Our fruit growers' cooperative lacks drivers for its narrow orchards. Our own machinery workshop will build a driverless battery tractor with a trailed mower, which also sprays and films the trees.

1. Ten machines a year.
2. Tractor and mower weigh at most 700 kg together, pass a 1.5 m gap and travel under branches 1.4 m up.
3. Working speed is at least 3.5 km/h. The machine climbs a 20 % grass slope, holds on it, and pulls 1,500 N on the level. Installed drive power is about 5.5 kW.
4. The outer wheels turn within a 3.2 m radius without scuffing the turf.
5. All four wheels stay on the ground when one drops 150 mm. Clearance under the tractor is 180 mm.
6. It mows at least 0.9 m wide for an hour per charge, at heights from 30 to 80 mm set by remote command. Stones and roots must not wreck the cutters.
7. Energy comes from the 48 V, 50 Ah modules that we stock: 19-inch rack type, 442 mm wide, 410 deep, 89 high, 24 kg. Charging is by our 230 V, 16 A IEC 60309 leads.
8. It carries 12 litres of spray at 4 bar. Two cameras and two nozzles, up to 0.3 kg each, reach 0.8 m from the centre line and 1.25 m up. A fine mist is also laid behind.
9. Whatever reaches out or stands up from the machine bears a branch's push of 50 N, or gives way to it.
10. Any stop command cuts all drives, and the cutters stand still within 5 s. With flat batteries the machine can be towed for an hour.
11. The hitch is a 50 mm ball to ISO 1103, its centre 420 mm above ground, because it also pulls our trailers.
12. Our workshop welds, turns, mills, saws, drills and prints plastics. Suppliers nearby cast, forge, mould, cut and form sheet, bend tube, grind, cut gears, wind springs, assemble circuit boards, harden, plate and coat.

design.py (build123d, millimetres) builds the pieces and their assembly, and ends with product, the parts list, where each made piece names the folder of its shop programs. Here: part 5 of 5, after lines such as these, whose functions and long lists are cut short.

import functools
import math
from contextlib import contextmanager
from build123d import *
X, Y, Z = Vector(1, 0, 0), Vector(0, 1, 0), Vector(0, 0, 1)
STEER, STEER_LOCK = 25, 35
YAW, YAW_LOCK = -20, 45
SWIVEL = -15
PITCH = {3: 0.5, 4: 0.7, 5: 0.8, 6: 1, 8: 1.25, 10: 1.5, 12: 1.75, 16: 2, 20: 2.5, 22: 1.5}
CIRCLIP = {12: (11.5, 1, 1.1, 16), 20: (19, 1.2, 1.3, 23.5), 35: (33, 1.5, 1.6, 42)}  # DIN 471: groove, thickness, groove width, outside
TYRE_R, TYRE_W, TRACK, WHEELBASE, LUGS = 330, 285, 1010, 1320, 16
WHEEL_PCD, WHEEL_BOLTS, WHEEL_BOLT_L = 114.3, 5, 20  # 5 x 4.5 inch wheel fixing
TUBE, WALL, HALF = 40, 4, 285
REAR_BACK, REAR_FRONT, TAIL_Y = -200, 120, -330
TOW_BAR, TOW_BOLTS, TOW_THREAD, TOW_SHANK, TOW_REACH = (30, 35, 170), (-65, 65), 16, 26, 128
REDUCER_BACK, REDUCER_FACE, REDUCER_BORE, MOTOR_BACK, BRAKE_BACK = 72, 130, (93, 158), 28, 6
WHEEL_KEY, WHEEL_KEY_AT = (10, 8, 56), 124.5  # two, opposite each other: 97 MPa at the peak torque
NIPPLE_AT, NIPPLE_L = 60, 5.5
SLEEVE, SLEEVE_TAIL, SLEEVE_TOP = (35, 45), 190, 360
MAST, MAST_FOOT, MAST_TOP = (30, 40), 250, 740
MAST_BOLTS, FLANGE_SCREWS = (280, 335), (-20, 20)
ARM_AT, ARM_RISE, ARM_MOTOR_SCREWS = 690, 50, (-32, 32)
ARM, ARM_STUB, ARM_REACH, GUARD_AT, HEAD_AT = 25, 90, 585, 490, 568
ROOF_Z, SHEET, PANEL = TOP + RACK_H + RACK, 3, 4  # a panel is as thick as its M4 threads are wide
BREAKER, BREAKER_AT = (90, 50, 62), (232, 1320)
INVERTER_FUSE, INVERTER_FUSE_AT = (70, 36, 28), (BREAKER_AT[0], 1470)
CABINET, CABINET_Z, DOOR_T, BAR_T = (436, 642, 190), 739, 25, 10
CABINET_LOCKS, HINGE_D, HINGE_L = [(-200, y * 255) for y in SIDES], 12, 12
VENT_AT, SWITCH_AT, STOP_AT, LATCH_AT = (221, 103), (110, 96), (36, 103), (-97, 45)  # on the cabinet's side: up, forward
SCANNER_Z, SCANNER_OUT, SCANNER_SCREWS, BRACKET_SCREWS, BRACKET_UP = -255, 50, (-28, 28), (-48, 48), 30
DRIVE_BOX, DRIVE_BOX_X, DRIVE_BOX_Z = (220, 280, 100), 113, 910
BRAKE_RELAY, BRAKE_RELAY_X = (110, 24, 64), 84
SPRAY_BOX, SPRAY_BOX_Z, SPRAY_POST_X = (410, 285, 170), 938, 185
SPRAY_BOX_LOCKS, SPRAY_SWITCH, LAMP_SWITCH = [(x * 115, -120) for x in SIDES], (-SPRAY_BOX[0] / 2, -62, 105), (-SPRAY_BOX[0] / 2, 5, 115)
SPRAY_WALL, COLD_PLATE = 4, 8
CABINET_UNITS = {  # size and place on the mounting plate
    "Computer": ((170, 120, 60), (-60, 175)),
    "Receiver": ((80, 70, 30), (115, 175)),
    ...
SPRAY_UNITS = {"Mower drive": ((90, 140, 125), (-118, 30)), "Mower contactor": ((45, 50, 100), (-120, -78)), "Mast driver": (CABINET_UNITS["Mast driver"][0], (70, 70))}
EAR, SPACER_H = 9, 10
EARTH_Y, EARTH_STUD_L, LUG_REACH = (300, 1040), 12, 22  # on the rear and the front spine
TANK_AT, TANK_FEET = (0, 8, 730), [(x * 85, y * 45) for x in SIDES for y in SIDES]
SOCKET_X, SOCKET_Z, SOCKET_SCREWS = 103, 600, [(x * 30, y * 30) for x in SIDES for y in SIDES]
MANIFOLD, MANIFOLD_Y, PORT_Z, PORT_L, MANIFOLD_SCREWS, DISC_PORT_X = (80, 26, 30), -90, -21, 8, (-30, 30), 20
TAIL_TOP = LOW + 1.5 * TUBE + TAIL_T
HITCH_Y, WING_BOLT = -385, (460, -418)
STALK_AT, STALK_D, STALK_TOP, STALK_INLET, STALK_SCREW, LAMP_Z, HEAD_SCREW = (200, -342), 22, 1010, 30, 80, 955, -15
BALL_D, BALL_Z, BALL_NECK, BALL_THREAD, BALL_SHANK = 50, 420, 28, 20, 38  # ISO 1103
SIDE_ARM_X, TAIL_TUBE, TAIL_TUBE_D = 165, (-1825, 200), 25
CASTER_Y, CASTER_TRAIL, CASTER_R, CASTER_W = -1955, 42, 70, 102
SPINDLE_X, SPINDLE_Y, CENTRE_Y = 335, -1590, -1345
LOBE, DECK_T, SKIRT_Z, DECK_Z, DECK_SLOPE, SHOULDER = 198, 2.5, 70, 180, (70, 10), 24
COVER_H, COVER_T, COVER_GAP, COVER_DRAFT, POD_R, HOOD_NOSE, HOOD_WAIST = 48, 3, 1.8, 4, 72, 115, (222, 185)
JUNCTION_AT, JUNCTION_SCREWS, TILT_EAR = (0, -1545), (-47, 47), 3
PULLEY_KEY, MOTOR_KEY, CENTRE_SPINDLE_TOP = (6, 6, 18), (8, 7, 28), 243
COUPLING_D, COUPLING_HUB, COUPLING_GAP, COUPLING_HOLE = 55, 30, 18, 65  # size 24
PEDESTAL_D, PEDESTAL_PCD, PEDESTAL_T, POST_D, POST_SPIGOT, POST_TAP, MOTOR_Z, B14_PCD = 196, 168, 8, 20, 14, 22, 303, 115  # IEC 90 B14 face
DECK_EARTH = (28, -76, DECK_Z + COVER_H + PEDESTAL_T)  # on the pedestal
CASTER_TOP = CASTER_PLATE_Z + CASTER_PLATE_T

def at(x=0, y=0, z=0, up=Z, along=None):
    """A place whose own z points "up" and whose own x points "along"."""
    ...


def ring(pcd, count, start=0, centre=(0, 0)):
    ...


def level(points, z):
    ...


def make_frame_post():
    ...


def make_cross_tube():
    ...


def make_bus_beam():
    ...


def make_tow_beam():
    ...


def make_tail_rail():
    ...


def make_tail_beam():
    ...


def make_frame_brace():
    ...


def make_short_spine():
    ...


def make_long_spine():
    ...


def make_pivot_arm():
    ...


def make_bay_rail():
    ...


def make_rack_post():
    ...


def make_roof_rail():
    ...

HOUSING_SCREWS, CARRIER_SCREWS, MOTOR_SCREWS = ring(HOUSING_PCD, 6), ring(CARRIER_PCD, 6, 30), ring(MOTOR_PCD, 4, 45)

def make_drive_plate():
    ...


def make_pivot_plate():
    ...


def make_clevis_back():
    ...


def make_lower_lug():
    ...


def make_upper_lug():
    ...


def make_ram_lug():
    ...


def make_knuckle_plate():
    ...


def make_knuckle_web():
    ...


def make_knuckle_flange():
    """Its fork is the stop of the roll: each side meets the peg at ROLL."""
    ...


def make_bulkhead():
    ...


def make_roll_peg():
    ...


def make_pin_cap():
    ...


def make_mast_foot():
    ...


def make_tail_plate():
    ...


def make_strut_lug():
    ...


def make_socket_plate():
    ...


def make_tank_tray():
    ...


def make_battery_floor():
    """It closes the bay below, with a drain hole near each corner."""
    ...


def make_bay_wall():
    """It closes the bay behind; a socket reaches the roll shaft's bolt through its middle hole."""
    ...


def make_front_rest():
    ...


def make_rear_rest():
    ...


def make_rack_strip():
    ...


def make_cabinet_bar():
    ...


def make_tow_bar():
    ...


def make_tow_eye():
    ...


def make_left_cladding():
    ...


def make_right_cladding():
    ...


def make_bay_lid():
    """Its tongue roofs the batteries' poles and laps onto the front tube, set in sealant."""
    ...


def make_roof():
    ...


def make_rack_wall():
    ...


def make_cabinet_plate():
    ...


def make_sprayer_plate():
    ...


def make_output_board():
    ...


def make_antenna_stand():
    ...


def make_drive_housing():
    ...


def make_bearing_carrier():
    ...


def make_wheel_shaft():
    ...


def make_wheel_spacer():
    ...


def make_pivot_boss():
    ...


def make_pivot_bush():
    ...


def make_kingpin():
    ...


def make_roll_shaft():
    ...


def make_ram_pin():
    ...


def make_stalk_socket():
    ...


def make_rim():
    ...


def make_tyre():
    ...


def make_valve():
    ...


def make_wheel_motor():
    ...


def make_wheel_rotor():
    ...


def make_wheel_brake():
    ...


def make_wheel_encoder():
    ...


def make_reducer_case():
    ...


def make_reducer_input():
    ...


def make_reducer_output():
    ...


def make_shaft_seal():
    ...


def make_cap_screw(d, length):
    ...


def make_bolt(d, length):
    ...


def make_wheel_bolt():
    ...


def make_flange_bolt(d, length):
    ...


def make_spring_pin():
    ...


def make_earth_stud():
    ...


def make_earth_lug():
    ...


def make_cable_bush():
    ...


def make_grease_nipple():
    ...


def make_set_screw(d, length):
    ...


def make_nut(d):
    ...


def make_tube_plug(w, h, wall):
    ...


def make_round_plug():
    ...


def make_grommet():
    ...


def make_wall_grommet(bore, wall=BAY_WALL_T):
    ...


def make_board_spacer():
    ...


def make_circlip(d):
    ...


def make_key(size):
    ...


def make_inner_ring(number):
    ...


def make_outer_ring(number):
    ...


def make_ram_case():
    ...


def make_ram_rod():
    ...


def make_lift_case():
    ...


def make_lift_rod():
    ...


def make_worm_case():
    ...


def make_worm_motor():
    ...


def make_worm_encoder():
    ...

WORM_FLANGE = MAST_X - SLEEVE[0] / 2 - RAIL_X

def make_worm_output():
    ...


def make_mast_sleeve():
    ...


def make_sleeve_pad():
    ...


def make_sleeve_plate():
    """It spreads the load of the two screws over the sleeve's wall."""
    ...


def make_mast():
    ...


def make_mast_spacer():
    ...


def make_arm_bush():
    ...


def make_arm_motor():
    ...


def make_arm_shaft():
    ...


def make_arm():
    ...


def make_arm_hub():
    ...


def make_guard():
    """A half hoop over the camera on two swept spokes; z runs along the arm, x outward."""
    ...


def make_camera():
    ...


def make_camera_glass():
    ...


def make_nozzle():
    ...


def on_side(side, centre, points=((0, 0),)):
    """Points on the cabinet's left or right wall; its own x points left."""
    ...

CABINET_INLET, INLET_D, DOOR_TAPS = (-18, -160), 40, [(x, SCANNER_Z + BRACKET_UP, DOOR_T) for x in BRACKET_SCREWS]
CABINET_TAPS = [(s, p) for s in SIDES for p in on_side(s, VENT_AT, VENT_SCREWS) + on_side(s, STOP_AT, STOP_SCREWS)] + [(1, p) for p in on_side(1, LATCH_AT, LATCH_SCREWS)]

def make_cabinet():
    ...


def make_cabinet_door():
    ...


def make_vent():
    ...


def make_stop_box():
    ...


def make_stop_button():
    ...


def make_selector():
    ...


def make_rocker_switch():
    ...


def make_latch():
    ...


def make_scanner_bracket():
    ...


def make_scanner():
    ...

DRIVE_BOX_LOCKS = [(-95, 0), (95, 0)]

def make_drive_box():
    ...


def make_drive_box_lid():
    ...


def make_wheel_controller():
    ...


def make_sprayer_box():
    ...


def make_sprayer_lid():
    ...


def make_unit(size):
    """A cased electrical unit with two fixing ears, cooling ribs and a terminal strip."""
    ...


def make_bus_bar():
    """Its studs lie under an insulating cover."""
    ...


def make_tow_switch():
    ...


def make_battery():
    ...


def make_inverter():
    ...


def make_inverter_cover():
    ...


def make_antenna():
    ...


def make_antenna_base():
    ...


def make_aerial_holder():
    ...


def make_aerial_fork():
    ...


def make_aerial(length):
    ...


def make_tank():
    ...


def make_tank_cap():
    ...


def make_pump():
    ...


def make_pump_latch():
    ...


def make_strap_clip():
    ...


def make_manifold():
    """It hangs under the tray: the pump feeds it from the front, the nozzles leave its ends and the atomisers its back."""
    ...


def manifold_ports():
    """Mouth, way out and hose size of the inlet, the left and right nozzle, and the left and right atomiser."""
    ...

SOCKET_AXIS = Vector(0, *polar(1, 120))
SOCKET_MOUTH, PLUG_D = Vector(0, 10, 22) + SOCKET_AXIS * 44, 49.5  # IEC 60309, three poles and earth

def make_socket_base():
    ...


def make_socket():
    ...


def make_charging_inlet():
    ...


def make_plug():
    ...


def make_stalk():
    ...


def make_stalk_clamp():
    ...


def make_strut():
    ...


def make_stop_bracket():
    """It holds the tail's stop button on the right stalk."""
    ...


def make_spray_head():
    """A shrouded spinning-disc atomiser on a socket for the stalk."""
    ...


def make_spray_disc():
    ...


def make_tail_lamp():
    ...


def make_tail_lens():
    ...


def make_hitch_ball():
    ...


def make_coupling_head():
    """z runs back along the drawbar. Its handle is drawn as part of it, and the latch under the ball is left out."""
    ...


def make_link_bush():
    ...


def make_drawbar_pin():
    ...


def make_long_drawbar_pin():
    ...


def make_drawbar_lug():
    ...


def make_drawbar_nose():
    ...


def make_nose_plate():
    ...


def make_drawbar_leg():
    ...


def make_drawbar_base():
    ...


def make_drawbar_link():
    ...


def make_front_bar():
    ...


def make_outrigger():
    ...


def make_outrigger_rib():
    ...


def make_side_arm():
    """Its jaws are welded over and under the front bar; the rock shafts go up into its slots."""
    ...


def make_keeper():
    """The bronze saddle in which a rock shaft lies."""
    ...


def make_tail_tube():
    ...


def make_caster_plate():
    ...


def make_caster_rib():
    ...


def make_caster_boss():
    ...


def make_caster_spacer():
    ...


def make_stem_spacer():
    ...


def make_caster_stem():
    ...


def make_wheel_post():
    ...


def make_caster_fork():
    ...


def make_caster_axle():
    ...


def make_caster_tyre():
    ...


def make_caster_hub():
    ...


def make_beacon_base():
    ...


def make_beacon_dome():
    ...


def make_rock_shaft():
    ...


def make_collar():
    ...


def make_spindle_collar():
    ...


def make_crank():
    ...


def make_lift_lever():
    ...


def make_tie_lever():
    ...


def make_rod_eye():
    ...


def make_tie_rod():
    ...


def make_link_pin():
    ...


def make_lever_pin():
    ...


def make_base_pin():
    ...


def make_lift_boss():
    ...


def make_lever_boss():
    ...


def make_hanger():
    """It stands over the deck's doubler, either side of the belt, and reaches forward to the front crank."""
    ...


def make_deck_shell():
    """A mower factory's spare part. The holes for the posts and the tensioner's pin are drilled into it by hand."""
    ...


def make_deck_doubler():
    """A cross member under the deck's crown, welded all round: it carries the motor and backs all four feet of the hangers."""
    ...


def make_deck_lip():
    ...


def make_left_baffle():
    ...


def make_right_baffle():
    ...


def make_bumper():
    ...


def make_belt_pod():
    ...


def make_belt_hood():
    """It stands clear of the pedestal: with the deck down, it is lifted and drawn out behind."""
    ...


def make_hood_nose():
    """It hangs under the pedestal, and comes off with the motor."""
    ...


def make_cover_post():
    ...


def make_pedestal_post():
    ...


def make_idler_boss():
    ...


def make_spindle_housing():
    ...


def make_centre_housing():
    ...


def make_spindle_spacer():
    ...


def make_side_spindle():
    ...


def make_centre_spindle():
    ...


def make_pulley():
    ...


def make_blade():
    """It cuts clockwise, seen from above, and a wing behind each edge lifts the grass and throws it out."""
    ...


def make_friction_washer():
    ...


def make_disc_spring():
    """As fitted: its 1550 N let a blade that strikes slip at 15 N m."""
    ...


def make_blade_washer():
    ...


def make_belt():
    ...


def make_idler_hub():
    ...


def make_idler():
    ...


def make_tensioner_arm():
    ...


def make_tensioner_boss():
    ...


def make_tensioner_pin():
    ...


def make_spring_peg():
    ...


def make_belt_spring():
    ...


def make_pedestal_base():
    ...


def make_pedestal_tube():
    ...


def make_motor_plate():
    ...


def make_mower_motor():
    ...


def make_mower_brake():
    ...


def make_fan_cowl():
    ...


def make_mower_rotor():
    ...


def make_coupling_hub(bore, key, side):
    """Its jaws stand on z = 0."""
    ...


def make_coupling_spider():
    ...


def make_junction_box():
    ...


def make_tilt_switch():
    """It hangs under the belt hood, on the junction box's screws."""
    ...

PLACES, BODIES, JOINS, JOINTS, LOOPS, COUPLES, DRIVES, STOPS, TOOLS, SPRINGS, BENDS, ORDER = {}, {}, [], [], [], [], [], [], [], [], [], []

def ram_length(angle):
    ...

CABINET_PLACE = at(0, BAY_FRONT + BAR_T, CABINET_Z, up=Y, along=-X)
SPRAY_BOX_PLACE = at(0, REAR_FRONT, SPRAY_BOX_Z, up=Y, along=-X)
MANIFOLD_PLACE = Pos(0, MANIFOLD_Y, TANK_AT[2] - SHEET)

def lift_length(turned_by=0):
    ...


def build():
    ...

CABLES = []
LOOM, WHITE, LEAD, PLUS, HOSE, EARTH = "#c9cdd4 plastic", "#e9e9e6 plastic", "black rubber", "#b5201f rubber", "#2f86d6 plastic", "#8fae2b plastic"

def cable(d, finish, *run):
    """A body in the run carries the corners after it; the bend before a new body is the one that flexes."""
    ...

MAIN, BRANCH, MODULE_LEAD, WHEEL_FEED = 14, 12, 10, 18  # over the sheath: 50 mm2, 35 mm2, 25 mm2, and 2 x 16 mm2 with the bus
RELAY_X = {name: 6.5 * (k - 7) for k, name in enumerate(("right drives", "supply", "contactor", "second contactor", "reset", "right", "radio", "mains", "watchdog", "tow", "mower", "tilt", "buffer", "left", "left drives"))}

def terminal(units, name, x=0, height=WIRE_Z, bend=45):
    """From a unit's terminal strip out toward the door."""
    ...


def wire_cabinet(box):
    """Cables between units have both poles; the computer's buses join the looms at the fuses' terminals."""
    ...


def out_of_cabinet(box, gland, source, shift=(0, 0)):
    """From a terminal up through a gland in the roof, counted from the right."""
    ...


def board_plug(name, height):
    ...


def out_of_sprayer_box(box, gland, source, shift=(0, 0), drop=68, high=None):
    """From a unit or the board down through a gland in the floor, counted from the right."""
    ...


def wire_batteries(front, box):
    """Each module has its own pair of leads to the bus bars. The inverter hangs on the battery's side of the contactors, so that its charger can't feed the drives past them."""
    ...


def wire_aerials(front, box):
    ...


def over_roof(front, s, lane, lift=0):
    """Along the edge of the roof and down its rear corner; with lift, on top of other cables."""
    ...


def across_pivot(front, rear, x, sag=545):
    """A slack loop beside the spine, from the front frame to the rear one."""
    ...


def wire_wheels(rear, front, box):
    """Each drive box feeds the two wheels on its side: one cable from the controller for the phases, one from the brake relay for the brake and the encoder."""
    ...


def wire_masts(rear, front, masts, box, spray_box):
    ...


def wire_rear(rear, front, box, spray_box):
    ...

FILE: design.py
def reverse(run):
    return [run[0], *run[:0:-1]]


def wire_mower(rear, front, box, spray_box, drawbar, carrier, deck, lift):
    plug = rear.within(at(SOCKET_X, REAR_BACK - 4, SOCKET_Z, up=-Y) * at(*SOCKET_MOUTH, up=SOCKET_AXIS))
    r, coil = 91, MOTOR_Z + 150
    cable(18, LOOM, plug, (0, 0, 72), (0, 0, 130), rear, (60, HITCH_Y - 130, 600), drawbar, (20, -420, 430), (70, -880, 345), deck, (r + 14, CENTRE_Y + 170, coil - 20), (r, CENTRE_Y - r, coil), (-r, CENTRE_Y - r, coil),
          (-r, CENTRE_Y + r, coil + 8), (140, CENTRE_Y + r, coil + 16), (150, CENTRE_Y - 100, MOTOR_Z + 50), (70, CENTRE_Y - 100, MOTOR_Z + 50))
    x, y, z = Vector(DECK_EARTH) + Vector(0, CENTRE_Y - LUG_REACH, 3.5)
    cable(5, EARTH, deck, (x, y, z), (x, y - 22, z), (x, y - 22, MOTOR_Z + 18))
    x, y = JUNCTION_AT
    z = DECK_Z + COVER_H + 18
    cable(5, LEAD, deck, (x + 20, y + 25, z + 6), (x + 20, y + 45, z + 6), (-75, y + 55, MOTOR_Z + 20), (-75, CENTRE_Y - 100, MOTOR_Z + 100), (-50, CENTRE_Y - 100, MOTOR_Z + 100))  # to the brake
    cable(14, LOOM, *out_of_sprayer_box(spray_box, 6, ("Mast driver", 38)), rear, (-90, 160, 560), (-120, -150, 430), (-90, -330, 420), (-130, HITCH_Y - 130, 560), drawbar, (-40, -480, 410), (-90, -850, 315), carrier, (-110, -1080, 290), (-125, -1250, 330),
          deck, (-115, -1440, z + 10), (-25, y + 100, z), (-25, y + 51, z))
    cable(5, LEAD, *out_of_cabinet(box, 4, ("Safety relay", RELAY_X["tilt"]), (7, 0)), *over_roof(front, -1, 240, 14)[:-1], (-280, 1150, ROOF_Z + 34), (-280, 1105, 722), *across_pivot(front, rear, -118),
          (-120, 175, 730), (-104, 172, 550), (-108, -150, 430), (-78, -330, 420), (-118, HITCH_Y - 130, 560), drawbar, (-34, -480, 422), (-78, -850, 318), carrier, (-98, -1080, 292), (-113, -1250, 332),
          deck, (-104, -1425, z + 26), (0, y + 98, z + 8), (0, y + 72, z), (0, y + 51, z))
    cable(4, LEAD, deck, (x, y, DECK_Z + COVER_H), (x, y, DECK_Z + COVER_H - COVER_T))  # to the tilt switch
    cable(4, LEAD, spray_box, *board_plug("BEACON", 110), *terminal(SPRAY_UNITS, "Mast driver", 38, 110)[::-1])  # the beacon's cores join that loom
    cable(4, WHITE, deck, (x - 40, y - 14, z + 6), (-110, y - 14, z + 6), (-140, y + 40, 400), lift, (40, 0, 235), (40, 0, 185))
    top = CASTER_TOP + 7
    cable(5, LEAD, deck, (15, y - 25, z), (15, y - 130, z), (10, y - 190, z + 45), carrier, (0, TAIL_TUBE[0] - 20, top), (0, CASTER_Y + 31, top))


def lay_cables(rear, ram, front, masts, mower):
    box, spray_box = front.within(CABINET_PLACE), rear.within(SPRAY_BOX_PLACE)
    wire_batteries(front, box)
    wire_cabinet(box)
    wire_aerials(front, box)
    wire_wheels(rear, front, box)
    cable(8, LEAD, *out_of_cabinet(box, 2, ("Steering driver", 25), (5, 0)), *over_roof(front, 1, 236)[:-1], (268, 1150, ROOF_Z + 25), (268, 1100, 716), (200, 980, 716), (150, 780, 740), ram, (0, 150, 150), (0, 122, 150))
    wire_masts(rear, front, masts, box, spray_box)
    wire_rear(rear, front, box, spray_box)
    wire_mower(rear, front, box, spray_box, *mower)
    return CABLES


# What each piece is

STEEL, STRONG, SHAFT, ALUMINIUM, PROFILE, BRONZE, DRAWING = "mild steel S235", "structural steel S355", "steel C45", "aluminium 6061-T6", "aluminium 6063-T6", "phosphor bronze", "steel DC01"
BLACK, SLATE, GRAPHITE, YELLOW, ZINC = "#1c1d20 paint", "#6f7c8c paint", "#4b4c52 paint", "#ecd23c paint", "zinc steel"
CASE, DARK, BLUE, RED = "#d3d7da plastic", "#26272a plastic", "#1f5fbf plastic", "#c8242b plastic"
MADE = [
    (STEEL, BLACK, "Frame post, Cross tube, Bus beam, Tow beam, Tow bar, Sleeve pad, Tail rail, Tail beam, Frame brace, Short spine, Long spine, Pivot arm, Bay rail, Rack post, Mast foot, Strut lug, Socket plate, Tank tray, "
                   "Battery floor, Bay wall, Rack strip, Cabinet bar, Left cladding, Right cladding, Bay lid, Stalk clamp, Stalk socket, Pedestal base, Pedestal tube"),
    (STRONG, BLACK, "Drive plate, Pivot plate, Clevis back, Lower lug, Upper lug, Roll peg, Ram lug, Knuckle plate, Knuckle web, Knuckle flange, Bulkhead, Tail plate, Pivot boss, Roll shaft"),
    (STEEL, "#b4b9be paint", "Box post, Roof rail, Rack wall, Front rest, Rear rest"),
    (STEEL, SLATE, "Drawbar nose, Nose plate, Drawbar leg, Drawbar base, Drawbar lug"),
    (STEEL, "#34373d paint", "Strut, Drawbar link, Tail tube, Caster boss, Wheel post, Lift boss, Lever boss, Collar"),
    (STRONG, "#34373d paint", "Front bar, Outrigger, Outrigger rib, Side arm, Caster plate, Caster rib, Rock shaft, Crank, Lift lever, Tie lever, Hanger"),
    (STEEL, GRAPHITE, "Deck doubler, Deck lip, Bumper, Cover post, Idler boss, Tensioner pin, Spring peg, Tensioner arm, Tensioner boss"),
    (STRONG, GRAPHITE, "Caster fork, Caster stem"),
    (STEEL, "#c3c8cb paint", "Left baffle, Right baffle, Motor plate"),
    (STEEL, ZINC, "Pin cap, Cabinet plate, Sleeve plate, Tie rod, Rod eye, Spindle collar, Caster spacer, Stem spacer, Spindle spacer, Wheel spacer, Pulley, Pedestal post, Blade washer"),
    (SHAFT, ZINC, "Kingpin, Ram pin, Drawbar pin, Long drawbar pin, Caster axle, Link pin, Lever pin, Base pin, Side spindle, Centre spindle"),
    (SHAFT, BLACK, "Wheel shaft"),
    (BRONZE, "bronze", "Pivot bush, Link bush, Arm bush, Keeper"),
    (ALUMINIUM, "#2a2b2e paint", "Drive housing, Bearing carrier"),
    (ALUMINIUM, "aluminium", "Spindle housing, Centre housing, Arm hub, Mast spacer, Stop bracket"),
    (PROFILE, "aluminium", "Mast sleeve, Mast, Arm, Stalk"),
    ("aluminium 5052-H32", "aluminium", "Roof, Antenna stand, Sprayer plate"),
    ("PETG", "#f4d416 plastic", "Guard, Aerial holder, Aerial fork, Scanner bracket"),
    ("ASA", "#55575d plastic", "Belt hood, Hood nose, Belt pod"),
    ("wear steel 450 HB", BLACK, "Blade"),
    ("spring steel", "steel", "Belt spring"),
    ("FR4", "green", "Output board"),
]


def threads(d, points, way, depth, male=False):
    return [{"male": male, "d": d, "pitch": PITCH[d], "from": list(Vector(p)), "to": list(Vector(p) + way * depth)} for p in points]


def bought(name, **parts):
    """One unit and its pieces as (finish, grams, threads ...)."""
    return {piece.replace("_", " "): {"bought": name, "finish": finish, "grams": grams} | ({"threads": sum(taps, [])} if taps else {}) for piece, (finish, grams, *taps) in parts.items()}

def pieces():
    table = {name: {"folder": name.lower().replace(" ", "_"), "material": material, "finish": finish} for material, finish, names in MADE for name in names.split(", ")}
    table["Box post"]["folder"] = table["Rack post"]["folder"]
    for kind, standard in (("Screw", "ISO4762"), ("Bolt", "ISO4017"), ("Set screw", "ISO4026"), ("Nut", "ISO10511")):
        table |= {name: {"bought": standard + name[len(kind):]} for name in PLACES if name.startswith(kind + " M")}
    table |= {f"Circlip {d}": {"bought": f"circlip (spring clip) DIN 471 {d}", "material": "spring steel", "finish": "blackened steel", "flexible": True} for d in CIRCLIP}
    for unit in (
        bought("wheel: tubeless tyre 26x12.00-12 R-1 on a steel rim 8.50 x 12, five holes on 114.3, with valve TR413", Tyre=("#3a3836 rubber", 15500), Rim=(YELLOW, 8200), Valve=("black rubber", 10)),
        bought("mower deck shell 107 cm, rear discharge, pressed from 2.5 mm steel", Deck_shell=(GRAPHITE, 14000)),
        bought("ball coupling ISO 1103, 50 mm: head for 50 mm square tube, 750 kg, and ball with M20 shank", Coupling_head=(ZINC, 1900),
               Hitch_ball=("steel", 800, threads(BALL_THREAD, [(0, 0, TAIL_TOP - BALL_Z - 4)], -Z, BALL_SHANK - 4, male=True))),
        bought("fibre friction washer 64 x 25.4 x 1.5 for a mower blade", Friction_washer=("#7a4a2b plastic", 6)),
        bought("disc spring DIN 2093 C 50 x 25.4 x 1.25, 1550 N", Disc_spring=("blackened steel", 14)),
        bought("serrated hexagon flange bolt DIN 6921 M10 x 20, class 10.9", Blade_bolt=(ZINC, 28, threads(10, [(0, 0, 0)], -Z, 20, male=True))),
        bought("serrated hexagon flange bolt DIN 6921 M8 x 16, class 10.9", Post_bolt=(ZINC, 14, threads(8, [(0, 0, 0)], -Z, 16, male=True))),
        bought("spring pin ISO 8752 5 x 24", Spring_pin=("stainless steel", 2)),
        bought("weld stud M6 x 12", Earth_stud=("steel", 3, threads(6, [(0, 0, EARTH_STUD_L)], -Z, EARTH_STUD_L, male=True))),
        bought("ring terminal M6", Earth_lug=("brass", 3)),
        bought("cable grommet 40 x 32", Cable_bush=("black rubber", 9)),
        bought("wheel bolt M12 x 20 with collar, class 10.9", Wheel_bolt=(ZINC, 60, threads(12, [(0, 0, 0)], -Z, WHEEL_BOLT_L, male=True))),
        bought("grease nipple DIN 71412 A M6", Grease_nipple=(ZINC, 2, threads(6, [(0, 0, 0)], -Z, NIPPLE_L, male=True))),
        bought("ball bearing 6204-2RS, 20 x 47 x 14", Bearing_6204_inner=("steel", 34), Bearing_6204_outer=("steel", 72)),
        bought("ribbed plug for box tube 40 x 40", Square_plug=(DARK, 8)),
        bought("ribbed plug for tube 25", Round_plug=(DARK, 3)),
        bought("cable grommet 12 x 5", Grommet=("black rubber", 1)),
        bought("ribbed plug for box tube 45 x 35", Sleeve_plug=("#9a9da2 plastic", 8)),
        bought("ribbed plug for box tube 40 x 30", Mast_plug=(DARK, 6)),
        bought("ribbed plug for box tube 25 x 25", Arm_plug=("#9a9da2 plastic", 3)),
        bought("cable grommet 28 x 21", Wall_grommet=("black rubber", 3)),
        bought("cable grommet 28 x 14 with a sealing lip", Lid_grommet=("black rubber", 5)),
        bought("forged screw-in towing eye M16", Tow_eye=(ZINC, 450, threads(TOW_THREAD, [(0, 0, 0)], -Z, TOW_SHANK, male=True))),
        bought("blind grommet 28", Blind_grommet=("black rubber", 5)),
        bought("ball bearing 6207-2RS, 35 x 72 x 17", Bearing_6207_inner=("steel", 100), Bearing_6207_outer=("steel", 190)),
        bought("shaft seal 45x72x7 NBR", Shaft_seal=("black rubber", 30)),
        bought("parallel key DIN 6885 A 10x8x56", Wheel_key=("steel", 34)),
        bought("parallel key DIN 6885 A 6x6x18", Pulley_key=("steel", 5)),
        bought("brushless motor 48 V 750 W 3000 rpm IP67 with 24 V 0.5 A 2.5 N m spring brake and encoder", Wheel_motor=(DARK, 2600), Wheel_rotor=("steel", 1100), Wheel_brake=("steel", 700), Wheel_encoder=(DARK, 60)),
        bought("planetary reducer 90:1, 350 N m, hollow output 35 mm with two keyways", Reducer_input=("steel", 70), Reducer_output=("steel", 850),
               Reducer_case=("steel", 4600, threads(8, level(ring(WHEEL_PCD, WHEEL_BOLTS), REDUCER_FACE), -Z, 20), threads(5, level(MOTOR_SCREWS, REDUCER_BACK), Z, 15))),
        bought("linear actuator 24 V 6000 N, stroke 250, self-locking, with limit switches and potentiometer", Ram_case=(DARK, 5600), Ram_rod=("stainless steel", 1200)),
        bought("linear actuator 24 V 1500 N, stroke 100, self-locking, with limit switches and potentiometer", Lift_case=("aluminium", 1400), Lift_rod=("stainless steel", 250)),
        bought("worm gear motor size 30, 24 V 40 W, 20 N m, with a 30 N m slip clutch and an absolute encoder on its output", Worm_case=("#2a62b8 paint", 1100), Worm_motor=(DARK, 550), Worm_encoder=("#6d7075 plastic", 80),
               Worm_output=("steel", 400, threads(6, [(x, 0, WORM_FLANGE) for x in FLANGE_SCREWS], -Z, 10))),
        bought("worm gear motor 24 V 10 W, 8 N m, with a 12 N m slip clutch and an absolute encoder on its output", Arm_motor=("#6d7075 plastic", 330, threads(4, [(x, 0, 0) for x in ARM_MOTOR_SCREWS], -Z, 12)), Arm_shaft=("steel", 80)),
        bought("depth camera 5 V 3 W on a ball foot", Camera=("aluminium", 150, threads(6, [(0, 0, 0)], Z, 16)), Camera_glass=(DARK, 8)),
        bought("spray nozzle with 24 V 5 W solenoid valve", Nozzle=(DARK, 110, threads(6, [(0, 0, 0)], Z, 16))),
        bought("polyester enclosure 647 x 436 x 215 IP65 with glands", Cabinet=(CASE, 5400, threads(6, level(CABINET_LOCKS, CABINET[2]), -Z, 14), threads(22, on_side(1, SWITCH_AT), X, 4),
                                                                                *[threads(4, [p], X * s, 10) for s, p in CABINET_TAPS])),
        bought("door for enclosure 647 x 436, with gasket", Cabinet_door=(CASE, 2300, threads(4, DOOR_TAPS, -Z, 12))),
        bought("aluminium enclosure 280 x 220 x 100 IP65 with glands", Drive_box=("#d3d7da paint", 1400, threads(5, level(DRIVE_BOX_LOCKS, DRIVE_BOX[2]), -Z, 14))),
        bought("lid for enclosure 280 x 220, with gasket", Drive_box_lid=("#d3d7da paint", 750)),
        bought("aluminium enclosure 410 x 285 x 170 IP65 with glands", Sprayer_box=("#d3d7da paint", 3900, threads(5, level(SPRAY_BOX_LOCKS, SPRAY_BOX[2]), -Z, 14), threads(22, [SPRAY_SWITCH, LAMP_SWITCH], X, SPRAY_WALL))),
        bought("lid for enclosure 410 x 285, with gasket", Sprayer_lid=("#d3d7da paint", 1400)),
        bought("filter vent 76 x 122", Vent=(DARK, 50)),
        bought("emergency stop button, two channels, in a box", Stop_box=("#e6e6e2 plastic", 140), Stop_button=(RED, 25)),
        bought("selector switch 22 mm, 24 V 6 A, off, on and a sprung third position", Selector=(DARK, 45, threads(22, [(0, 0, 0)], -Z, 24, male=True))),
        bought("rocker switch 22 mm, 24 V 6 A, IP65", Rocker_switch=(DARK, 20, threads(22, [(0, 0, 0)], -Z, 24, male=True))),
        bought("rubber T-handle", Latch=("black rubber", 45)),
        bought("laser scanner 5 V 2 W", Scanner=(DARK, 190, threads(3, [(x, 0, 0) for x in SCANNER_SCREWS], Z, 8))),
        bought("two-channel brushless controller 48 V 2 x 40 A with brake output and two-channel safe torque off", Wheel_controller=("aluminium", 1300)),
        bought("relay module 24 V 6 A with terminals and free-wheel diodes", Brake_relay=(DARK, 120)),
        bought("navigation computer 24 V 40 W with CAN", Computer=("#303236 paint", 1300)),
        bought("RTK receiver 24 V 3 W with radio and inertial unit", Receiver=("#303236 paint", 220)),
        bought("DC converter 48 V to 24 V 40 A", Converter=("aluminium", 1100)),
        bought("DC converter 48 V to 24 V 8 A with input fuse and remote switch", Control_converter=("aluminium", 300)),
        bought("LiFePO4 buffer battery 24 V 3 Ah with charger, protection board, fuse and thermistor", Buffer_battery=(DARK, 850)),
        bought("key switch 24 V 6 A, three poles, in a case", Tow_switch=("#e6e6e2 plastic", 110)),
        bought("blade fuse box 32 V, four ways", Blade_fuses=(DARK, 90)),
        bought("DC motor driver 24 V 20 A", Steering_driver=("aluminium", 300)),
        bought("contactor 48 V 250 A, 24 V coil, with precharge and mirror contact", Contactor=(DARK, 800)),
        bought("safety contactor 230 V 25 A, two poles, 24 V coil", Mower_contactor=(DARK, 350)),
        bought("radio stop receiver 24 V 2 W 433 MHz, two channels, with its hand transmitter", Stop_receiver=("#303236 paint", 90)),
        bought("fuse 58 V 125 A in a covered holder", Inverter_fuse=(DARK, 120)),
        bought("configurable safety relay 24 V, eight two-channel inputs, six safe outputs of 4 A, with contactor feedback and monitored reset", Safety_relay=("#e8c51c plastic", 600)),
        bought("tilt switch 24 V, two channels, opens at 30 degrees, IP67", Tilt_switch=(DARK, 40)),
        bought("covered bus bar 58 V 300 A, six studs", Bus_bar=(DARK, 280)),
        bought("fuse block 58 V 250 A, four ways, with minus bar", Fuse_block=(DARK, 600)),
        bought("DC circuit breaker 48 V 200 A IP67", Main_breaker=("#e6e6e2 plastic", 450)),
        bought("frequency inverter 230 V 2.2 kW on a cold plate, with brake output and safe stop", Mower_drive=("#303236 paint", 1400)),
        bought("six-channel DC motor driver 24 V 6 x 6 A with encoder inputs", Mast_driver=("aluminium", 300)),
        bought("hexagon spacer M3 x 10, male and female", Board_spacer=("brass", 2, threads(3, [(0, 0, 0)], -Z, 6, male=True), threads(3, [(0, 0, SPACER_H)], -Z, 7))),
        bought("LiFePO4 rack battery 48 V 50 Ah 2.4 kWh with management board, fuse, thermistors and touch-proof 120 A plugs", Battery=("#202124 paint", 24000)),
        bought("inverter and charger 48 V to 230 V 5 kW with fan, mains contact and 30 mA residual-current breaker", Inverter=("#202124 paint", 9000), Inverter_cover=("#d9dcdf paint", 700)),
        bought("RTK antenna 150 mm", Antenna=("#f1f1ee plastic", 300), Antenna_base=(DARK, 150, threads(12, [(0, 0, 0)], -Z, 20, male=True))),
        bought("whip aerial 433 MHz", Long_aerial=(DARK, 25)),
        bought("whip aerial 2.4 GHz", Short_aerial=(DARK, 12)),
        bought("sprayer tank 15 l with cap and 24 V 30 W diaphragm pump with pressure switch", Pump=(DARK, 650), Pump_latch=(RED, 10), Strap_clip=(DARK, 8), Tank_cap=(RED, 220),
               Tank=("#e9ebe6 plastic", 2600, threads(6, level(TANK_FEET, 0), Z, 14))),
        bought("push-fit manifold, 10 mm to 4 x 6 mm", Manifold=(DARK, 70, threads(4, [(x, 0, 0) for x in MANIFOLD_SCREWS], -Z, 12))),
        bought("mounting base 80 x 88, fixing 60 x 60, with gland", Socket_base=("#e6e6e2 plastic", 50)),
        bought("panel socket IEC 60309 230 V 16 A, three poles and earth", Socket=(BLUE, 130)),
        bought("panel inlet IEC 60309 230 V 16 A, two poles and earth, with cap", Charging_inlet=(BLUE, 110)),
        bought("plug IEC 60309 230 V 16 A, three poles and earth", Plug=(BLUE, 130)),
        bought("spinning-disc atomiser with motor and solenoid valve, 24 V 5 W", Spray_head=("#34373d plastic", 480, threads(5, [(-16, 0, HEAD_SCREW)], X, 5)), Spray_disc=("#c4c8ce plastic", 50)),
        bought("tail lamp 24 V 3 W with LEDs and tube clamp", Tail_lamp=("#34373d plastic", 330, threads(5, [(16, 0, 0)], -X, 5)), Tail_lens=("#a3141c plastic", 40)),
        bought("caster wheel 140 x 90, plain bore 20", Caster_hub=("#b9bdc2 plastic", 320), Caster_tyre=("#2f2f31 rubber", 1000)),
        bought("beacon 24 V 3 W with LEDs", Beacon_base=(DARK, 50), Beacon_dome=("#f58a12 plastic", 60)),
        bought("V-belt A83, 13 x 2108", Belt=("black rubber", 220)),
        bought("flat idler pulley 110 mm with sealed ball bearing", Idler_hub=("steel", 45), Idler=(ZINC, 400)),
        bought("three-phase induction motor 230 V 2.2 kW 3700 rpm at 65 Hz, IEC 90 B14, IP55, with 24 V 5 N m spring brake", Mower_rotor=("steel", 4400), Mower_brake=("steel", 1300), Fan_cowl=("#4a4e57 paint", 450),
               Mower_motor=("#2c2e34 paint", 11500, threads(8, level(ring(B14_PCD, 4), 0), Z, 14))),
        bought("jaw coupling hub size 24, steel, keyed bore 20", Coupling=("steel", 520, threads(6, [(0, COUPLING_D / 2, -COUPLING_HUB / 2)], -Y, COUPLING_D / 2 - 10))),
        bought("jaw coupling hub size 24, steel, keyed bore 24", Motor_coupling=("steel", 490, threads(6, [(0, COUPLING_D / 2, -COUPLING_HUB / 2)], -Y, COUPLING_D / 2 - 12))),
        bought("jaw coupling spider size 24, 92 Shore A, 35 N m", Coupling_spider=("#e07a1f rubber", 20)),
        bought("junction box 80 x 50 IP66 with terminals, a thirteen-pole and a four-pole plug", Junction_box=(DARK, 130)),
    ):
        table |= unit
    for material, names in (("rubber NR", "Tyre, Caster tyre"), ("rubber EPDM", "Valve, Grommet, Cable bush, Wall grommet, Lid grommet, Blind grommet"), ("rubber NBR", "Shaft seal"), ("rubber CR", "Belt"), ("TPU", "Coupling spider"),
                            ("LDPE", "Square plug, Round plug, Sleeve plug, Mast plug, Arm plug"), (STEEL, "Earth stud"), (DRAWING, "Deck shell"), ("spring steel", "Disc spring")):
        for name in names.split(", "):
            table[name]["material"] = material
    return table


if __name__ == "__main__":
    wheels, cables = build()

    def copies(name, piece):
        return [place * piece for place in PLACES[name]]

    assembly = Compound(children=[
        *copies("Tail rail", make_tail_rail()),  # Tail rail
        *copies("Cross tube", make_cross_tube()),  # Cross tube
        *copies("Bus beam", make_bus_beam()),  # Bus beam
        *copies("Tow beam", make_tow_beam()),  # Tow beam
        *copies("Frame post", make_frame_post()),  # Frame post
        *copies("Long spine", make_long_spine()),  # Long spine
        *copies("Frame brace", make_frame_brace()),  # Frame brace
        *copies("Short spine", make_short_spine()),  # Short spine
        *copies("Pivot arm", make_pivot_arm()),  # Pivot arm
        *copies("Pivot plate", make_pivot_plate()),  # Pivot plate
        *copies("Clevis back", make_clevis_back()),  # Clevis back
        *copies("Lower lug", make_lower_lug()),  # Lower lug
        *copies("Upper lug", make_upper_lug()),  # Upper lug
        *copies("Earth stud", make_earth_stud()),  # Earth stud
        *copies("Earth lug", make_earth_lug()),  # Earth lug
        *copies("Ram lug", make_ram_lug()),  # Ram lug
        *copies("Drive plate", make_drive_plate()),  # Drive plate
        *copies("Tail beam", make_tail_beam()),  # Tail beam
        *copies("Tail plate", make_tail_plate()),  # Tail plate
        *copies("Stalk socket", make_stalk_socket()),  # Stalk socket
        *copies("Strut lug", make_strut_lug()),  # Strut lug
        *copies("Socket plate", make_socket_plate()),  # Socket plate
        *copies("Mast foot", make_mast_foot()),  # Mast foot
        *copies("Box post", make_rack_post()),  # Box post
        *copies("Tank tray", make_tank_tray()),  # Tank tray
        *copies("Square plug", make_tube_plug(TUBE, TUBE, WALL)),  # Square plug
        *copies("Pivot boss", make_pivot_boss()),  # Pivot boss
        *copies("Knuckle plate", make_knuckle_plate()),  # Knuckle plate
        *copies("Knuckle web", make_knuckle_web()),  # Knuckle web
        *copies("Roll shaft", make_roll_shaft()),  # Roll shaft
        *copies("Knuckle flange", make_knuckle_flange()),  # Knuckle flange
        *copies("Grease nipple", make_grease_nipple()),  # Grease nipple
        *copies("Pivot bush", make_pivot_bush()),  # Pivot bush
        *copies("Kingpin", make_kingpin()),  # Kingpin
        *copies("Pin cap", make_pin_cap()),  # Pin cap
        *copies("Bay rail", make_bay_rail()),  # Bay rail
        *copies("Battery floor", make_battery_floor()),  # Battery floor
        *copies("Bay wall", make_bay_wall()),  # Bay wall
        *copies("Front rest", make_front_rest()),  # Front rest
        *copies("Rear rest", make_rear_rest()),  # Rear rest
        *copies("Wall grommet", make_wall_grommet(21)),  # Wall grommet
        *copies("Blind grommet", make_wall_grommet(0)),  # Blind grommet
        *copies("Lid grommet", make_wall_grommet(MAIN, PANEL)),  # Lid grommet
        *copies("Rack strip", make_rack_strip()),  # Rack strip
        *copies("Bulkhead", make_bulkhead()),  # Bulkhead
        *copies("Roll peg", make_roll_peg()),  # Roll peg
        *copies("Tow eye", make_tow_eye()),  # Tow eye
        *copies("Tow bar", make_tow_bar()),  # Tow bar
        *copies("Rack post", make_rack_post()),  # Rack post
        *copies("Roof rail", make_roof_rail()),  # Roof rail
        *copies("Rack wall", make_rack_wall()),  # Rack wall
        *copies("Cabinet bar", make_cabinet_bar()),  # Cabinet bar
        *copies("Ram case", make_ram_case()),  # Ram case
        *copies("Ram rod", make_ram_rod()),  # Ram rod
        *copies("Ram pin", make_ram_pin()),  # Ram pin
        *copies("Battery", make_battery()),  # Battery
        *copies("Bus bar", make_bus_bar()),  # Bus bar
        *copies("Left cladding", make_left_cladding()),  # Left cladding
        *copies("Right cladding", make_right_cladding()),  # Right cladding
        *copies("Bay lid", make_bay_lid()),  # Bay lid
        *copies("Inverter", make_inverter()),  # Inverter
        *copies("Inverter cover", make_inverter_cover()),  # Inverter cover
        *copies("Main breaker", make_unit(BREAKER)),  # Main breaker
        *copies("Inverter fuse", make_unit(INVERTER_FUSE)),  # Inverter fuse
        *copies("Bearing carrier", make_bearing_carrier()),  # Bearing carrier
        *copies("Bearing 6207 outer", make_outer_ring("6207")),  # Bearing 6207 outer
        *copies("Bearing 6207 inner", make_inner_ring("6207")),  # Bearing 6207 inner
        *copies("Shaft seal", make_shaft_seal()),  # Shaft seal
        *copies("Wheel shaft", make_wheel_shaft()),  # Wheel shaft
        *copies("Wheel spacer", make_wheel_spacer()),  # Wheel spacer
        *copies("Wheel key", make_key(WHEEL_KEY)),  # Wheel key
        *copies("Reducer case", make_reducer_case()),  # Reducer case
        *copies("Reducer output", make_reducer_output()),  # Reducer output
        *copies("Reducer input", make_reducer_input()),  # Reducer input
        *copies("Wheel motor", make_wheel_motor()),  # Wheel motor
        *copies("Wheel rotor", make_wheel_rotor()),  # Wheel rotor
        *copies("Wheel brake", make_wheel_brake()),  # Wheel brake
        *copies("Wheel encoder", make_wheel_encoder()),  # Wheel encoder
        *copies("Drive housing", make_drive_housing()),  # Drive housing
        *copies("Rim", make_rim()),  # Rim
        *copies("Valve", make_valve()),  # Valve
        *copies("Tyre", make_tyre()),  # Tyre
        *copies("Wheel bolt", make_wheel_bolt()),  # Wheel bolt
        *copies("Roof", make_roof()),  # Roof
        *copies("Grommet", make_grommet()),  # Grommet
        *copies("Aerial holder", make_aerial_holder()),  # Aerial holder
        *copies("Short aerial", make_aerial(60)),  # Short aerial
        *copies("Long aerial", make_aerial(130)),  # Long aerial
        *copies("Aerial fork", make_aerial_fork()),  # Aerial fork
        *copies("Antenna stand", make_antenna_stand()),  # Antenna stand
        *copies("Antenna base", make_antenna_base()),  # Antenna base
        *copies("Antenna", make_antenna()),  # Antenna
        *copies("Drive box", make_drive_box()),  # Drive box
        *copies("Wheel controller", make_wheel_controller()),  # Wheel controller
        *copies("Brake relay", make_unit(BRAKE_RELAY)),  # Brake relay
        *copies("Drive box lid", make_drive_box_lid()),  # Drive box lid
        *copies("Cabinet", make_cabinet()),  # Cabinet
        *copies("Cabinet plate", make_cabinet_plate()),  # Cabinet plate
        *copies("Cable bush", make_cable_bush()),  # Cable bush
        *copies("Computer", make_unit(CABINET_UNITS["Computer"][0])),  # Computer
        *copies("Receiver", make_unit(CABINET_UNITS["Receiver"][0])),  # Receiver
        *copies("Converter", make_unit(CABINET_UNITS["Converter"][0])),  # Converter
        *copies("Steering driver", make_unit(CABINET_UNITS["Steering driver"][0])),  # Steering driver
        *copies("Contactor", make_unit(CABINET_UNITS["Contactor"][0])),  # Contactor
        *copies("Safety relay", make_unit(CABINET_UNITS["Safety relay"][0])),  # Safety relay
        *copies("Stop receiver", make_unit(CABINET_UNITS["Stop receiver"][0])),  # Stop receiver
        *copies("Fuse block", make_unit(CABINET_UNITS["Fuse block"][0])),  # Fuse block
        *copies("Mast driver", make_unit(CABINET_UNITS["Mast driver"][0])),  # Mast driver
        *copies("Control converter", make_unit(CABINET_UNITS["Control converter"][0])),  # Control converter
        *copies("Blade fuses", make_unit(CABINET_UNITS["Blade fuses"][0])),  # Blade fuses
        *copies("Tow switch", make_tow_switch()),  # Tow switch
        *copies("Buffer battery", make_unit(CABINET_UNITS["Buffer battery"][0])),  # Buffer battery
        *copies("Vent", make_vent()),  # Vent
        *copies("Stop box", make_stop_box()),  # Stop box
        *copies("Stop button", make_stop_button()),  # Stop button
        *copies("Selector", make_selector()),  # Selector
        *copies("Latch", make_latch()),  # Latch
        *copies("Cabinet door", make_cabinet_door()),  # Cabinet door
        *copies("Scanner bracket", make_scanner_bracket()),  # Scanner bracket
        *copies("Scanner", make_scanner()),  # Scanner
        *copies("Sprayer box", make_sprayer_box()),  # Sprayer box
        *copies("Sprayer plate", make_sprayer_plate()),  # Sprayer plate
        *copies("Mower drive", make_unit(SPRAY_UNITS["Mower drive"][0])),  # Mower drive
        *copies("Mower contactor", make_unit(SPRAY_UNITS["Mower contactor"][0])),  # Mower contactor
        *copies("Rocker switch", make_rocker_switch()),  # Rocker switch
        *copies("Board spacer", make_board_spacer()),  # Board spacer
        *copies("Output board", make_output_board()),  # Output board
        *copies("Sprayer lid", make_sprayer_lid()),  # Sprayer lid
        *copies("Manifold", make_manifold()),  # Manifold
        *copies("Tank", make_tank()),  # Tank
        *copies("Pump", make_pump()),  # Pump
        *copies("Pump latch", make_pump_latch()),  # Pump latch
        *copies("Strap clip", make_strap_clip()),  # Strap clip
        *copies("Tank cap", make_tank_cap()),  # Tank cap
        *copies("Socket base", make_socket_base()),  # Socket base
        *copies("Charging inlet", make_charging_inlet()),  # Charging inlet
        *copies("Socket", make_socket()),  # Socket
        *copies("Plug", make_plug()),  # Plug
        *copies("Stalk", make_stalk()),  # Stalk
        *copies("Stalk clamp", make_stalk_clamp()),  # Stalk clamp
        *copies("Strut", make_strut()),  # Strut
        *copies("Stop bracket", make_stop_bracket()),  # Stop bracket
        *copies("Tail lamp", make_tail_lamp()),  # Tail lamp
        *copies("Tail lens", make_tail_lens()),  # Tail lens
        *copies("Spray head", make_spray_head()),  # Spray head
        *copies("Spray disc", make_spray_disc()),  # Spray disc
        *copies("Worm case", make_worm_case()),  # Worm case
        *copies("Worm output", make_worm_output()),  # Worm output
        *copies("Worm motor", make_worm_motor()),  # Worm motor
        *copies("Worm encoder", make_worm_encoder()),  # Worm encoder
        *copies("Mast sleeve", make_mast_sleeve()),  # Mast sleeve
        *copies("Sleeve plate", make_sleeve_plate()),  # Sleeve plate
        *copies("Sleeve pad", make_sleeve_pad()),  # Sleeve pad
        *copies("Arm bush", make_arm_bush()),  # Arm bush
        *copies("Sleeve plug", make_tube_plug(*SLEEVE, 2)),  # Sleeve plug
        *copies("Mast plug", make_tube_plug(*MAST, 2)),  # Mast plug
        *copies("Arm plug", make_tube_plug(ARM, ARM, 2)),  # Arm plug
        *copies("Mast", make_mast()),  # Mast
        *copies("Mast spacer", make_mast_spacer()),  # Mast spacer
        *copies("Arm motor", make_arm_motor()),  # Arm motor
        *copies("Arm shaft", make_arm_shaft()),  # Arm shaft
        *copies("Arm", make_arm()),  # Arm
        *copies("Arm hub", make_arm_hub()),  # Arm hub
        *copies("Nozzle", make_nozzle()),  # Nozzle
        *copies("Spring pin", make_spring_pin()),  # Spring pin
        *copies("Guard", make_guard()),  # Guard
        *copies("Camera", make_camera()),  # Camera
        *copies("Camera glass", make_camera_glass()),  # Camera glass
        *copies("Link bush", make_link_bush()),  # Link bush
        *copies("Deck shell", make_deck_shell()),  # Deck shell
        *copies("Deck doubler", make_deck_doubler()),  # Deck doubler
        *copies("Deck lip", make_deck_lip()),  # Deck lip
        *copies("Left baffle", make_left_baffle()),  # Left baffle
        *copies("Right baffle", make_right_baffle()),  # Right baffle
        *copies("Bumper", make_bumper()),  # Bumper
        *copies("Hanger", make_hanger()),  # Hanger
        *copies("Cover post", make_cover_post()),  # Cover post
        *copies("Pedestal post", make_pedestal_post()),  # Pedestal post
        *copies("Idler boss", make_idler_boss()),  # Idler boss
        *copies("Tensioner pin", make_tensioner_pin()),  # Tensioner pin
        *copies("Spring peg", make_spring_peg()),  # Spring peg
        *copies("Spindle housing", make_spindle_housing()),  # Spindle housing
        *copies("Centre housing", make_centre_housing()),  # Centre housing
        *copies("Post bolt", make_flange_bolt(8, 16)),  # Post bolt
        *copies("Bearing 6204 outer", make_outer_ring("6204")),  # Bearing 6204 outer
        *copies("Bearing 6204 inner", make_inner_ring("6204")),  # Bearing 6204 inner
        *copies("Side spindle", make_side_spindle()),  # Side spindle
        *copies("Spindle spacer", make_spindle_spacer()),  # Spindle spacer
        *copies("Spindle collar", make_spindle_collar()),  # Spindle collar
        *copies("Pulley key", make_key(PULLEY_KEY)),  # Pulley key
        *copies("Pulley", make_pulley()),  # Pulley
        *copies("Blade", make_blade()),  # Blade
        *copies("Friction washer", make_friction_washer()),  # Friction washer
        *copies("Disc spring", make_disc_spring()),  # Disc spring
        *copies("Blade washer", make_blade_washer()),  # Blade washer
        *copies("Blade bolt", make_flange_bolt(10, 20)),  # Blade bolt
        *copies("Centre spindle", make_centre_spindle()),  # Centre spindle
        *copies("Coupling", make_coupling_hub(20, PULLEY_KEY, 1)),  # Coupling
        *copies("Motor coupling", make_coupling_hub(24, MOTOR_KEY, -1)),  # Motor coupling
        *copies("Coupling spider", make_coupling_spider()),  # Coupling spider
        *copies("Tensioner arm", make_tensioner_arm()),  # Tensioner arm
        *copies("Tensioner boss", make_tensioner_boss()),  # Tensioner boss
        *copies("Idler hub", make_idler_hub()),  # Idler hub
        *copies("Idler", make_idler()),  # Idler
        *copies("Belt", make_belt()),  # Belt
        *copies("Belt spring", make_belt_spring()),  # Belt spring
        *copies("Belt hood", make_belt_hood()),  # Belt hood
        *copies("Hood nose", make_hood_nose()),  # Hood nose
        *copies("Junction box", make_junction_box()),  # Junction box
        *copies("Tilt switch", make_tilt_switch()),  # Tilt switch
        *copies("Belt pod", make_belt_pod()),  # Belt pod
        *copies("Pedestal base", make_pedestal_base()),  # Pedestal base
        *copies("Pedestal tube", make_pedestal_tube()),  # Pedestal tube
        *copies("Motor plate", make_motor_plate()),  # Motor plate
        *copies("Mower motor", make_mower_motor()),  # Mower motor
        *copies("Mower rotor", make_mower_rotor()),  # Mower rotor
        *copies("Fan cowl", make_fan_cowl()),  # Fan cowl
        *copies("Mower brake", make_mower_brake()),  # Mower brake
        *copies("Drawbar nose", make_drawbar_nose()),  # Drawbar nose
        *copies("Nose plate", make_nose_plate()),  # Nose plate
        *copies("Drawbar leg", make_drawbar_leg()),  # Drawbar leg
        *copies("Drawbar base", make_drawbar_base()),  # Drawbar base
        *copies("Drawbar lug", make_drawbar_lug()),  # Drawbar lug
        *copies("Drawbar pin", make_drawbar_pin()),  # Drawbar pin
        *copies("Long drawbar pin", make_long_drawbar_pin()),  # Long drawbar pin
        *copies("Coupling head", make_coupling_head()),  # Coupling head
        *copies("Hitch ball", make_hitch_ball()),  # Hitch ball
        *copies("Drawbar link", make_drawbar_link()),  # Drawbar link
        *copies("Front bar", make_front_bar()),  # Front bar
        *copies("Side arm", make_side_arm()),  # Side arm
        *copies("Lift boss", make_lift_boss()),  # Lift boss
        *copies("Lever boss", make_lever_boss()),  # Lever boss
        *copies("Outrigger", make_outrigger()),  # Outrigger
        *copies("Wheel post", make_wheel_post()),  # Wheel post
        *copies("Caster boss", make_caster_boss()),  # Caster boss
        *copies("Caster spacer", make_caster_spacer()),  # Caster spacer
        *copies("Stem spacer", make_stem_spacer()),  # Stem spacer
        *copies("Outrigger rib", make_outrigger_rib()),  # Outrigger rib
        *copies("Tail tube", make_tail_tube()),  # Tail tube
        *copies("Caster plate", make_caster_plate()),  # Caster plate
        *copies("Caster rib", make_caster_rib()),  # Caster rib
        *copies("Round plug", make_round_plug()),  # Round plug
        *copies("Rock shaft", make_rock_shaft()),  # Rock shaft
        *copies("Tie lever", make_tie_lever()),  # Tie lever
        *copies("Lift lever", make_lift_lever()),  # Lift lever
        *copies("Crank", make_crank()),  # Crank
        *copies("Collar", make_collar()),  # Collar
        *copies("Keeper", make_keeper()),  # Keeper
        *copies("Caster fork", make_caster_fork()),  # Caster fork
        *copies("Caster stem", make_caster_stem()),  # Caster stem
        *copies("Caster hub", make_caster_hub()),  # Caster hub
        *copies("Caster tyre", make_caster_tyre()),  # Caster tyre
        *copies("Caster axle", make_caster_axle()),  # Caster axle
        *copies("Beacon base", make_beacon_base()),  # Beacon base
        *copies("Beacon dome", make_beacon_dome()),  # Beacon dome
        *copies("Link pin", make_link_pin()),  # Link pin
        *copies("Tie rod", make_tie_rod()),  # Tie rod
        *copies("Rod eye", make_rod_eye()),  # Rod eye
        *copies("Lift case", make_lift_case()),  # Lift case
        *copies("Lift rod", make_lift_rod()),  # Lift rod
        *copies("Base pin", make_base_pin()),  # Base pin
        *copies("Lever pin", make_lever_pin()),  # Lever pin
        *copies("Bolt M8x12", make_bolt(8, 12)),  # Bolt M8x12
        *copies("Bolt M8x20", make_bolt(8, 20)),  # Bolt M8x20
        *copies("Bolt M8x30", make_bolt(8, 30)),  # Bolt M8x30
        *copies("Bolt M8x40", make_bolt(8, 40)),  # Bolt M8x40
        *copies("Bolt M12x30", make_bolt(12, 30)),  # Bolt M12x30
        *copies("Bolt M12x80", make_bolt(12, 80)),  # Bolt M12x80
        *copies("Bolt M12x90", make_bolt(12, 90)),  # Bolt M12x90
        *copies("Circlip 12", make_circlip(12)),  # Circlip 12
        *copies("Circlip 20", make_circlip(20)),  # Circlip 20
        *copies("Circlip 35", make_circlip(35)),  # Circlip 35
        *copies("Nut M3", make_nut(3)),  # Nut M3
        *copies("Nut M4", make_nut(4)),  # Nut M4
        *copies("Nut M5", make_nut(5)),  # Nut M5
        *copies("Nut M6", make_nut(6)),  # Nut M6
        *copies("Nut M8", make_nut(8)),  # Nut M8
        *copies("Nut M12", make_nut(12)),  # Nut M12
        *copies("Nut M20", make_nut(20)),  # Nut M20
        *copies("Screw M3x6", make_cap_screw(3, 6)),  # Screw M3x6
        *copies("Screw M3x10", make_cap_screw(3, 10)),  # Screw M3x10
        *copies("Screw M4x8", make_cap_screw(4, 8)),  # Screw M4x8
        *copies("Screw M4x10", make_cap_screw(4, 10)),  # Screw M4x10
        *copies("Screw M4x12", make_cap_screw(4, 12)),  # Screw M4x12
        *copies("Screw M4x16", make_cap_screw(4, 16)),  # Screw M4x16
        *copies("Screw M4x20", make_cap_screw(4, 20)),  # Screw M4x20
        *copies("Screw M4x30", make_cap_screw(4, 30)),  # Screw M4x30
        *copies("Screw M5x12", make_cap_screw(5, 12)),  # Screw M5x12
        *copies("Screw M5x16", make_cap_screw(5, 16)),  # Screw M5x16
        *copies("Screw M5x20", make_cap_screw(5, 20)),  # Screw M5x20
        *copies("Screw M5x50", make_cap_screw(5, 50)),  # Screw M5x50
        *copies("Screw M5x55", make_cap_screw(5, 55)),  # Screw M5x55

        *copies("Screw M6x10", make_cap_screw(6, 10)),  # Screw M6x10
        *copies("Screw M6x16", make_cap_screw(6, 16)),  # Screw M6x16
        *copies("Screw M6x20", make_cap_screw(6, 20)),  # Screw M6x20
        *copies("Screw M6x25", make_cap_screw(6, 25)),  # Screw M6x25
        *copies("Screw M6x45", make_cap_screw(6, 45)),  # Screw M6x45
        *copies("Screw M8x20", make_cap_screw(8, 20)),  # Screw M8x20
        *copies("Screw M8x30", make_cap_screw(8, 30)),  # Screw M8x30
        *copies("Screw M10x30", make_cap_screw(10, 30)),  # Screw M10x30
        *copies("Set screw M5x6", make_set_screw(5, 6)),  # Set screw M5x6
        *copies("Set screw M6x8", make_set_screw(6, 8)),  # Set screw M6x8
        *copies("Set screw M6x12", make_set_screw(6, 12)),  # Set screw M6x12
    ])

    raised = {joint["name"]: joint["range"][1] for joint in JOINTS if joint["name"].endswith(" mast")}
    spread = {joint["name"]: joint["range"][1] for joint in JOINTS if joint["name"].endswith(" arm")}
    trailing = {joint["name"]: -SWIVEL for joint in JOINTS if joint["name"].endswith(" swivel")}
    steered = [wheel for wheel in wheels if wheel[0].startswith("front")]
    ports = [list(mouth + MANIFOLD_PLACE.position - way) for mouth, way, _ in manifold_ports()]
    product = {
        "name": "RoboFermier orchard robot with trailed mower",
        "yearly": 10,
        "pieces": pieces(),
        "bodies": BODIES,
        "joins": JOINS,
        "joints": JOINTS,
        "stops": STOPS,
        "loops": LOOPS,
        "couples": COUPLES,
        "springs": SPRINGS,
        "bends": BENDS,
        "rolls": {"along": [0, 1, 0], "wheels": [wheel for wheel in wheels if wheel not in steered]},
        "drives": DRIVES,
        "tools": TOOLS,
        # Supply rails
        #   48 V, 4 x 120 A   each battery > the two bus bars (its own 25 mm2 leads, 10 mm): 37 A a plug while mowing, 65 A at the peak
        #   48 V, 200 A   bus bars > main breaker > two contactors in series > fuse block (50 mm2, 14 mm). Mowing takes 146 A; all peaks at once take 258 A, which breaker, cells and cables bear for a minute
        #   24 V, 8 A, control   live side of the contactors > control converter, fused and switched by the selector > computer, receivers, safety relay, three contactors' coils, wheel brakes and the buffer battery's charger; 6 A in all
        #   24 V, 3 A, towing   buffer battery > tow switch > safety relay > wheel brakes, for over an hour
        #   48 V, 2 x 80 A   fuse block > each wheel controller, 70 A at the peak (2 x 16 mm2 with CAN, 18 mm)
        #   48 V, 125 A   main breaker > inverter fuse > inverter (35 mm2, 12 mm), 96 A at the peak;  230 V, 20 A   inverter, with its residual-current breaker > mower contactor > mower drive (12 mm loom)
        #   24 V, 40 A, motors   fuse block (30 A, 2 x 4 mm2) > converter (2 x 6 mm2) > blade fuses > steering driver (20 A, 2 x 2.5 mm2), front mast driver (10 A), and rear mast driver with the output board (15 A; 14 mm loom with RS-485)
        #   230 V, 16 A, charging   inlet at the tail > inverter (11 mm loom) > batteries; the inverter's mains contact holds the safety relay open meanwhile
        #   earth   inverter > stud on the front frame > strap > stud on the rear frame; the mains looms earth the sprayer box, the mower drive, the socket and the mower motor > stud on its pedestal
        # Loads and inputs
        #   4 wheel motors, 18 A, 35 A peak   wheel controllers, 40 A a channel; 12 mm cables in front, 14 mm looms behind
        #   4 wheel brakes, 0.5 A   safety relay > 6 mm safe-stop cable > brake relay in each drive box > 7 mm cables in front, 10 mm looms behind. The controller only works that relay's coil, so the 48 V bus can't hold a brake off
        #   4 wheel encoders   in the brakes' cables > the brake relay's terminals > wheel controller
        #   steering ram, 16 A, and its potentiometer   steering driver; 8 mm cable
        #   4 worm gears, 3 A, and 4 arm motors, 1 A, with their absolute encoders   the mast driver in the cabinet or in the sprayer box; 5 mm leads
        #   mower motor, 9 A, 14 A peak   mower drive > socket > plug; 18 mm loom
        #   blade brake, 1 A   24 V motor rail > the mower drive's brake output > junction box; 14 mm loom, 5 mm lead. It closes when the drive stops, the rail drops or the loom is unplugged
        #   lift actuator, 4 A, and its potentiometer   rear mast driver > junction box; 14 mm loom, 4 mm lead
        #   pump, 2 nozzle valves, 2 atomisers, tail lamp and beacon   output board; the selector on its box lies in the pump's lead, the rocker switch in the lamp's; 4 and 5 mm leads
        #   2 cameras and the scanner   computer, by USB;  antenna and 3 short aerials   receiver;  long aerial   stop receiver; 4 mm coaxial leads
        #   tail stop button   right stalk's loom > mower contactor's terminals > the mower contactor's 8 mm lead > safety relay, two channels
        #   2 stop buttons on the cabinet, radio stop, the computer's watchdog (it opens when the scanner sees something in the way) and the mains contact   safety relay, two channels, reset by the selector's sprung position
        #   tilt switch on the deck   junction box > 5 mm lead > safety relay, two channels; its plug pulls out if the hitch parts, and takes a bridging cap when no mower is fitted
        #   safety relay   drops both contactors, and can't be reset until both mirror contacts have closed; by the safe-stop cables it cuts the wheel controllers' torque and the wheel brakes' current,
        #       and by an 8 mm lead the mower contactor and the mower drive's safe stop: all drives are cut, and the brakes of wheels and blades close; the control rail stays on
        #   tow switch, in the cabinet   safety relay: it keeps the contactors open, heeds only the stop buttons, and lifts the wheel brakes by a core that passes the brake relays. Pack, computer and controllers may be dead; tow on a bar, at 4 km/h
        # Spray   tank > pump > manifold (10 mm hose) > 2 nozzles and 2 atomisers, each with its valve (6 mm hoses); hoses are listed as cables
        "cables": cables,
        "order": ORDER,
        "show": [
            {"move": {"steering ram": round(ram_length(0) - ram_length(STEER), 1), "hitch.turn": -YAW} | trailing, "seconds": 1.2},
            {"move": raised | {"deck lift": round(lift_length(-25) - lift_length(), 1), "mower pitch": 0}, "seconds": 1.3},
            {"move": spread, "seconds": 1},
            {"move": {name: 270 for name, _ in steered} | {"roll": round(1.5 * math.pi * TYRE_R), "centre blade": 2160, "left disc": 1440, "right disc": 1440}, "seconds": 2.5, "steady": True},
        ],
        "carries": [{"on": ["Tank-1"], "newtons": 150}],
        "spec": {
            "grams": 600000,
            "volts": 48,
            "watts": 5500,
            "flows": [{"of": "water", "bar": 4, "in": ports[0], "out": outlet, "bore": 5} for outlet in ports[1:]],  # the manifold only: the hoses are among the cables
            "loads": [{"on": "Hitch ball-1", "newtons": 1500, "way": [0, -1, 0]}],
        },
    }
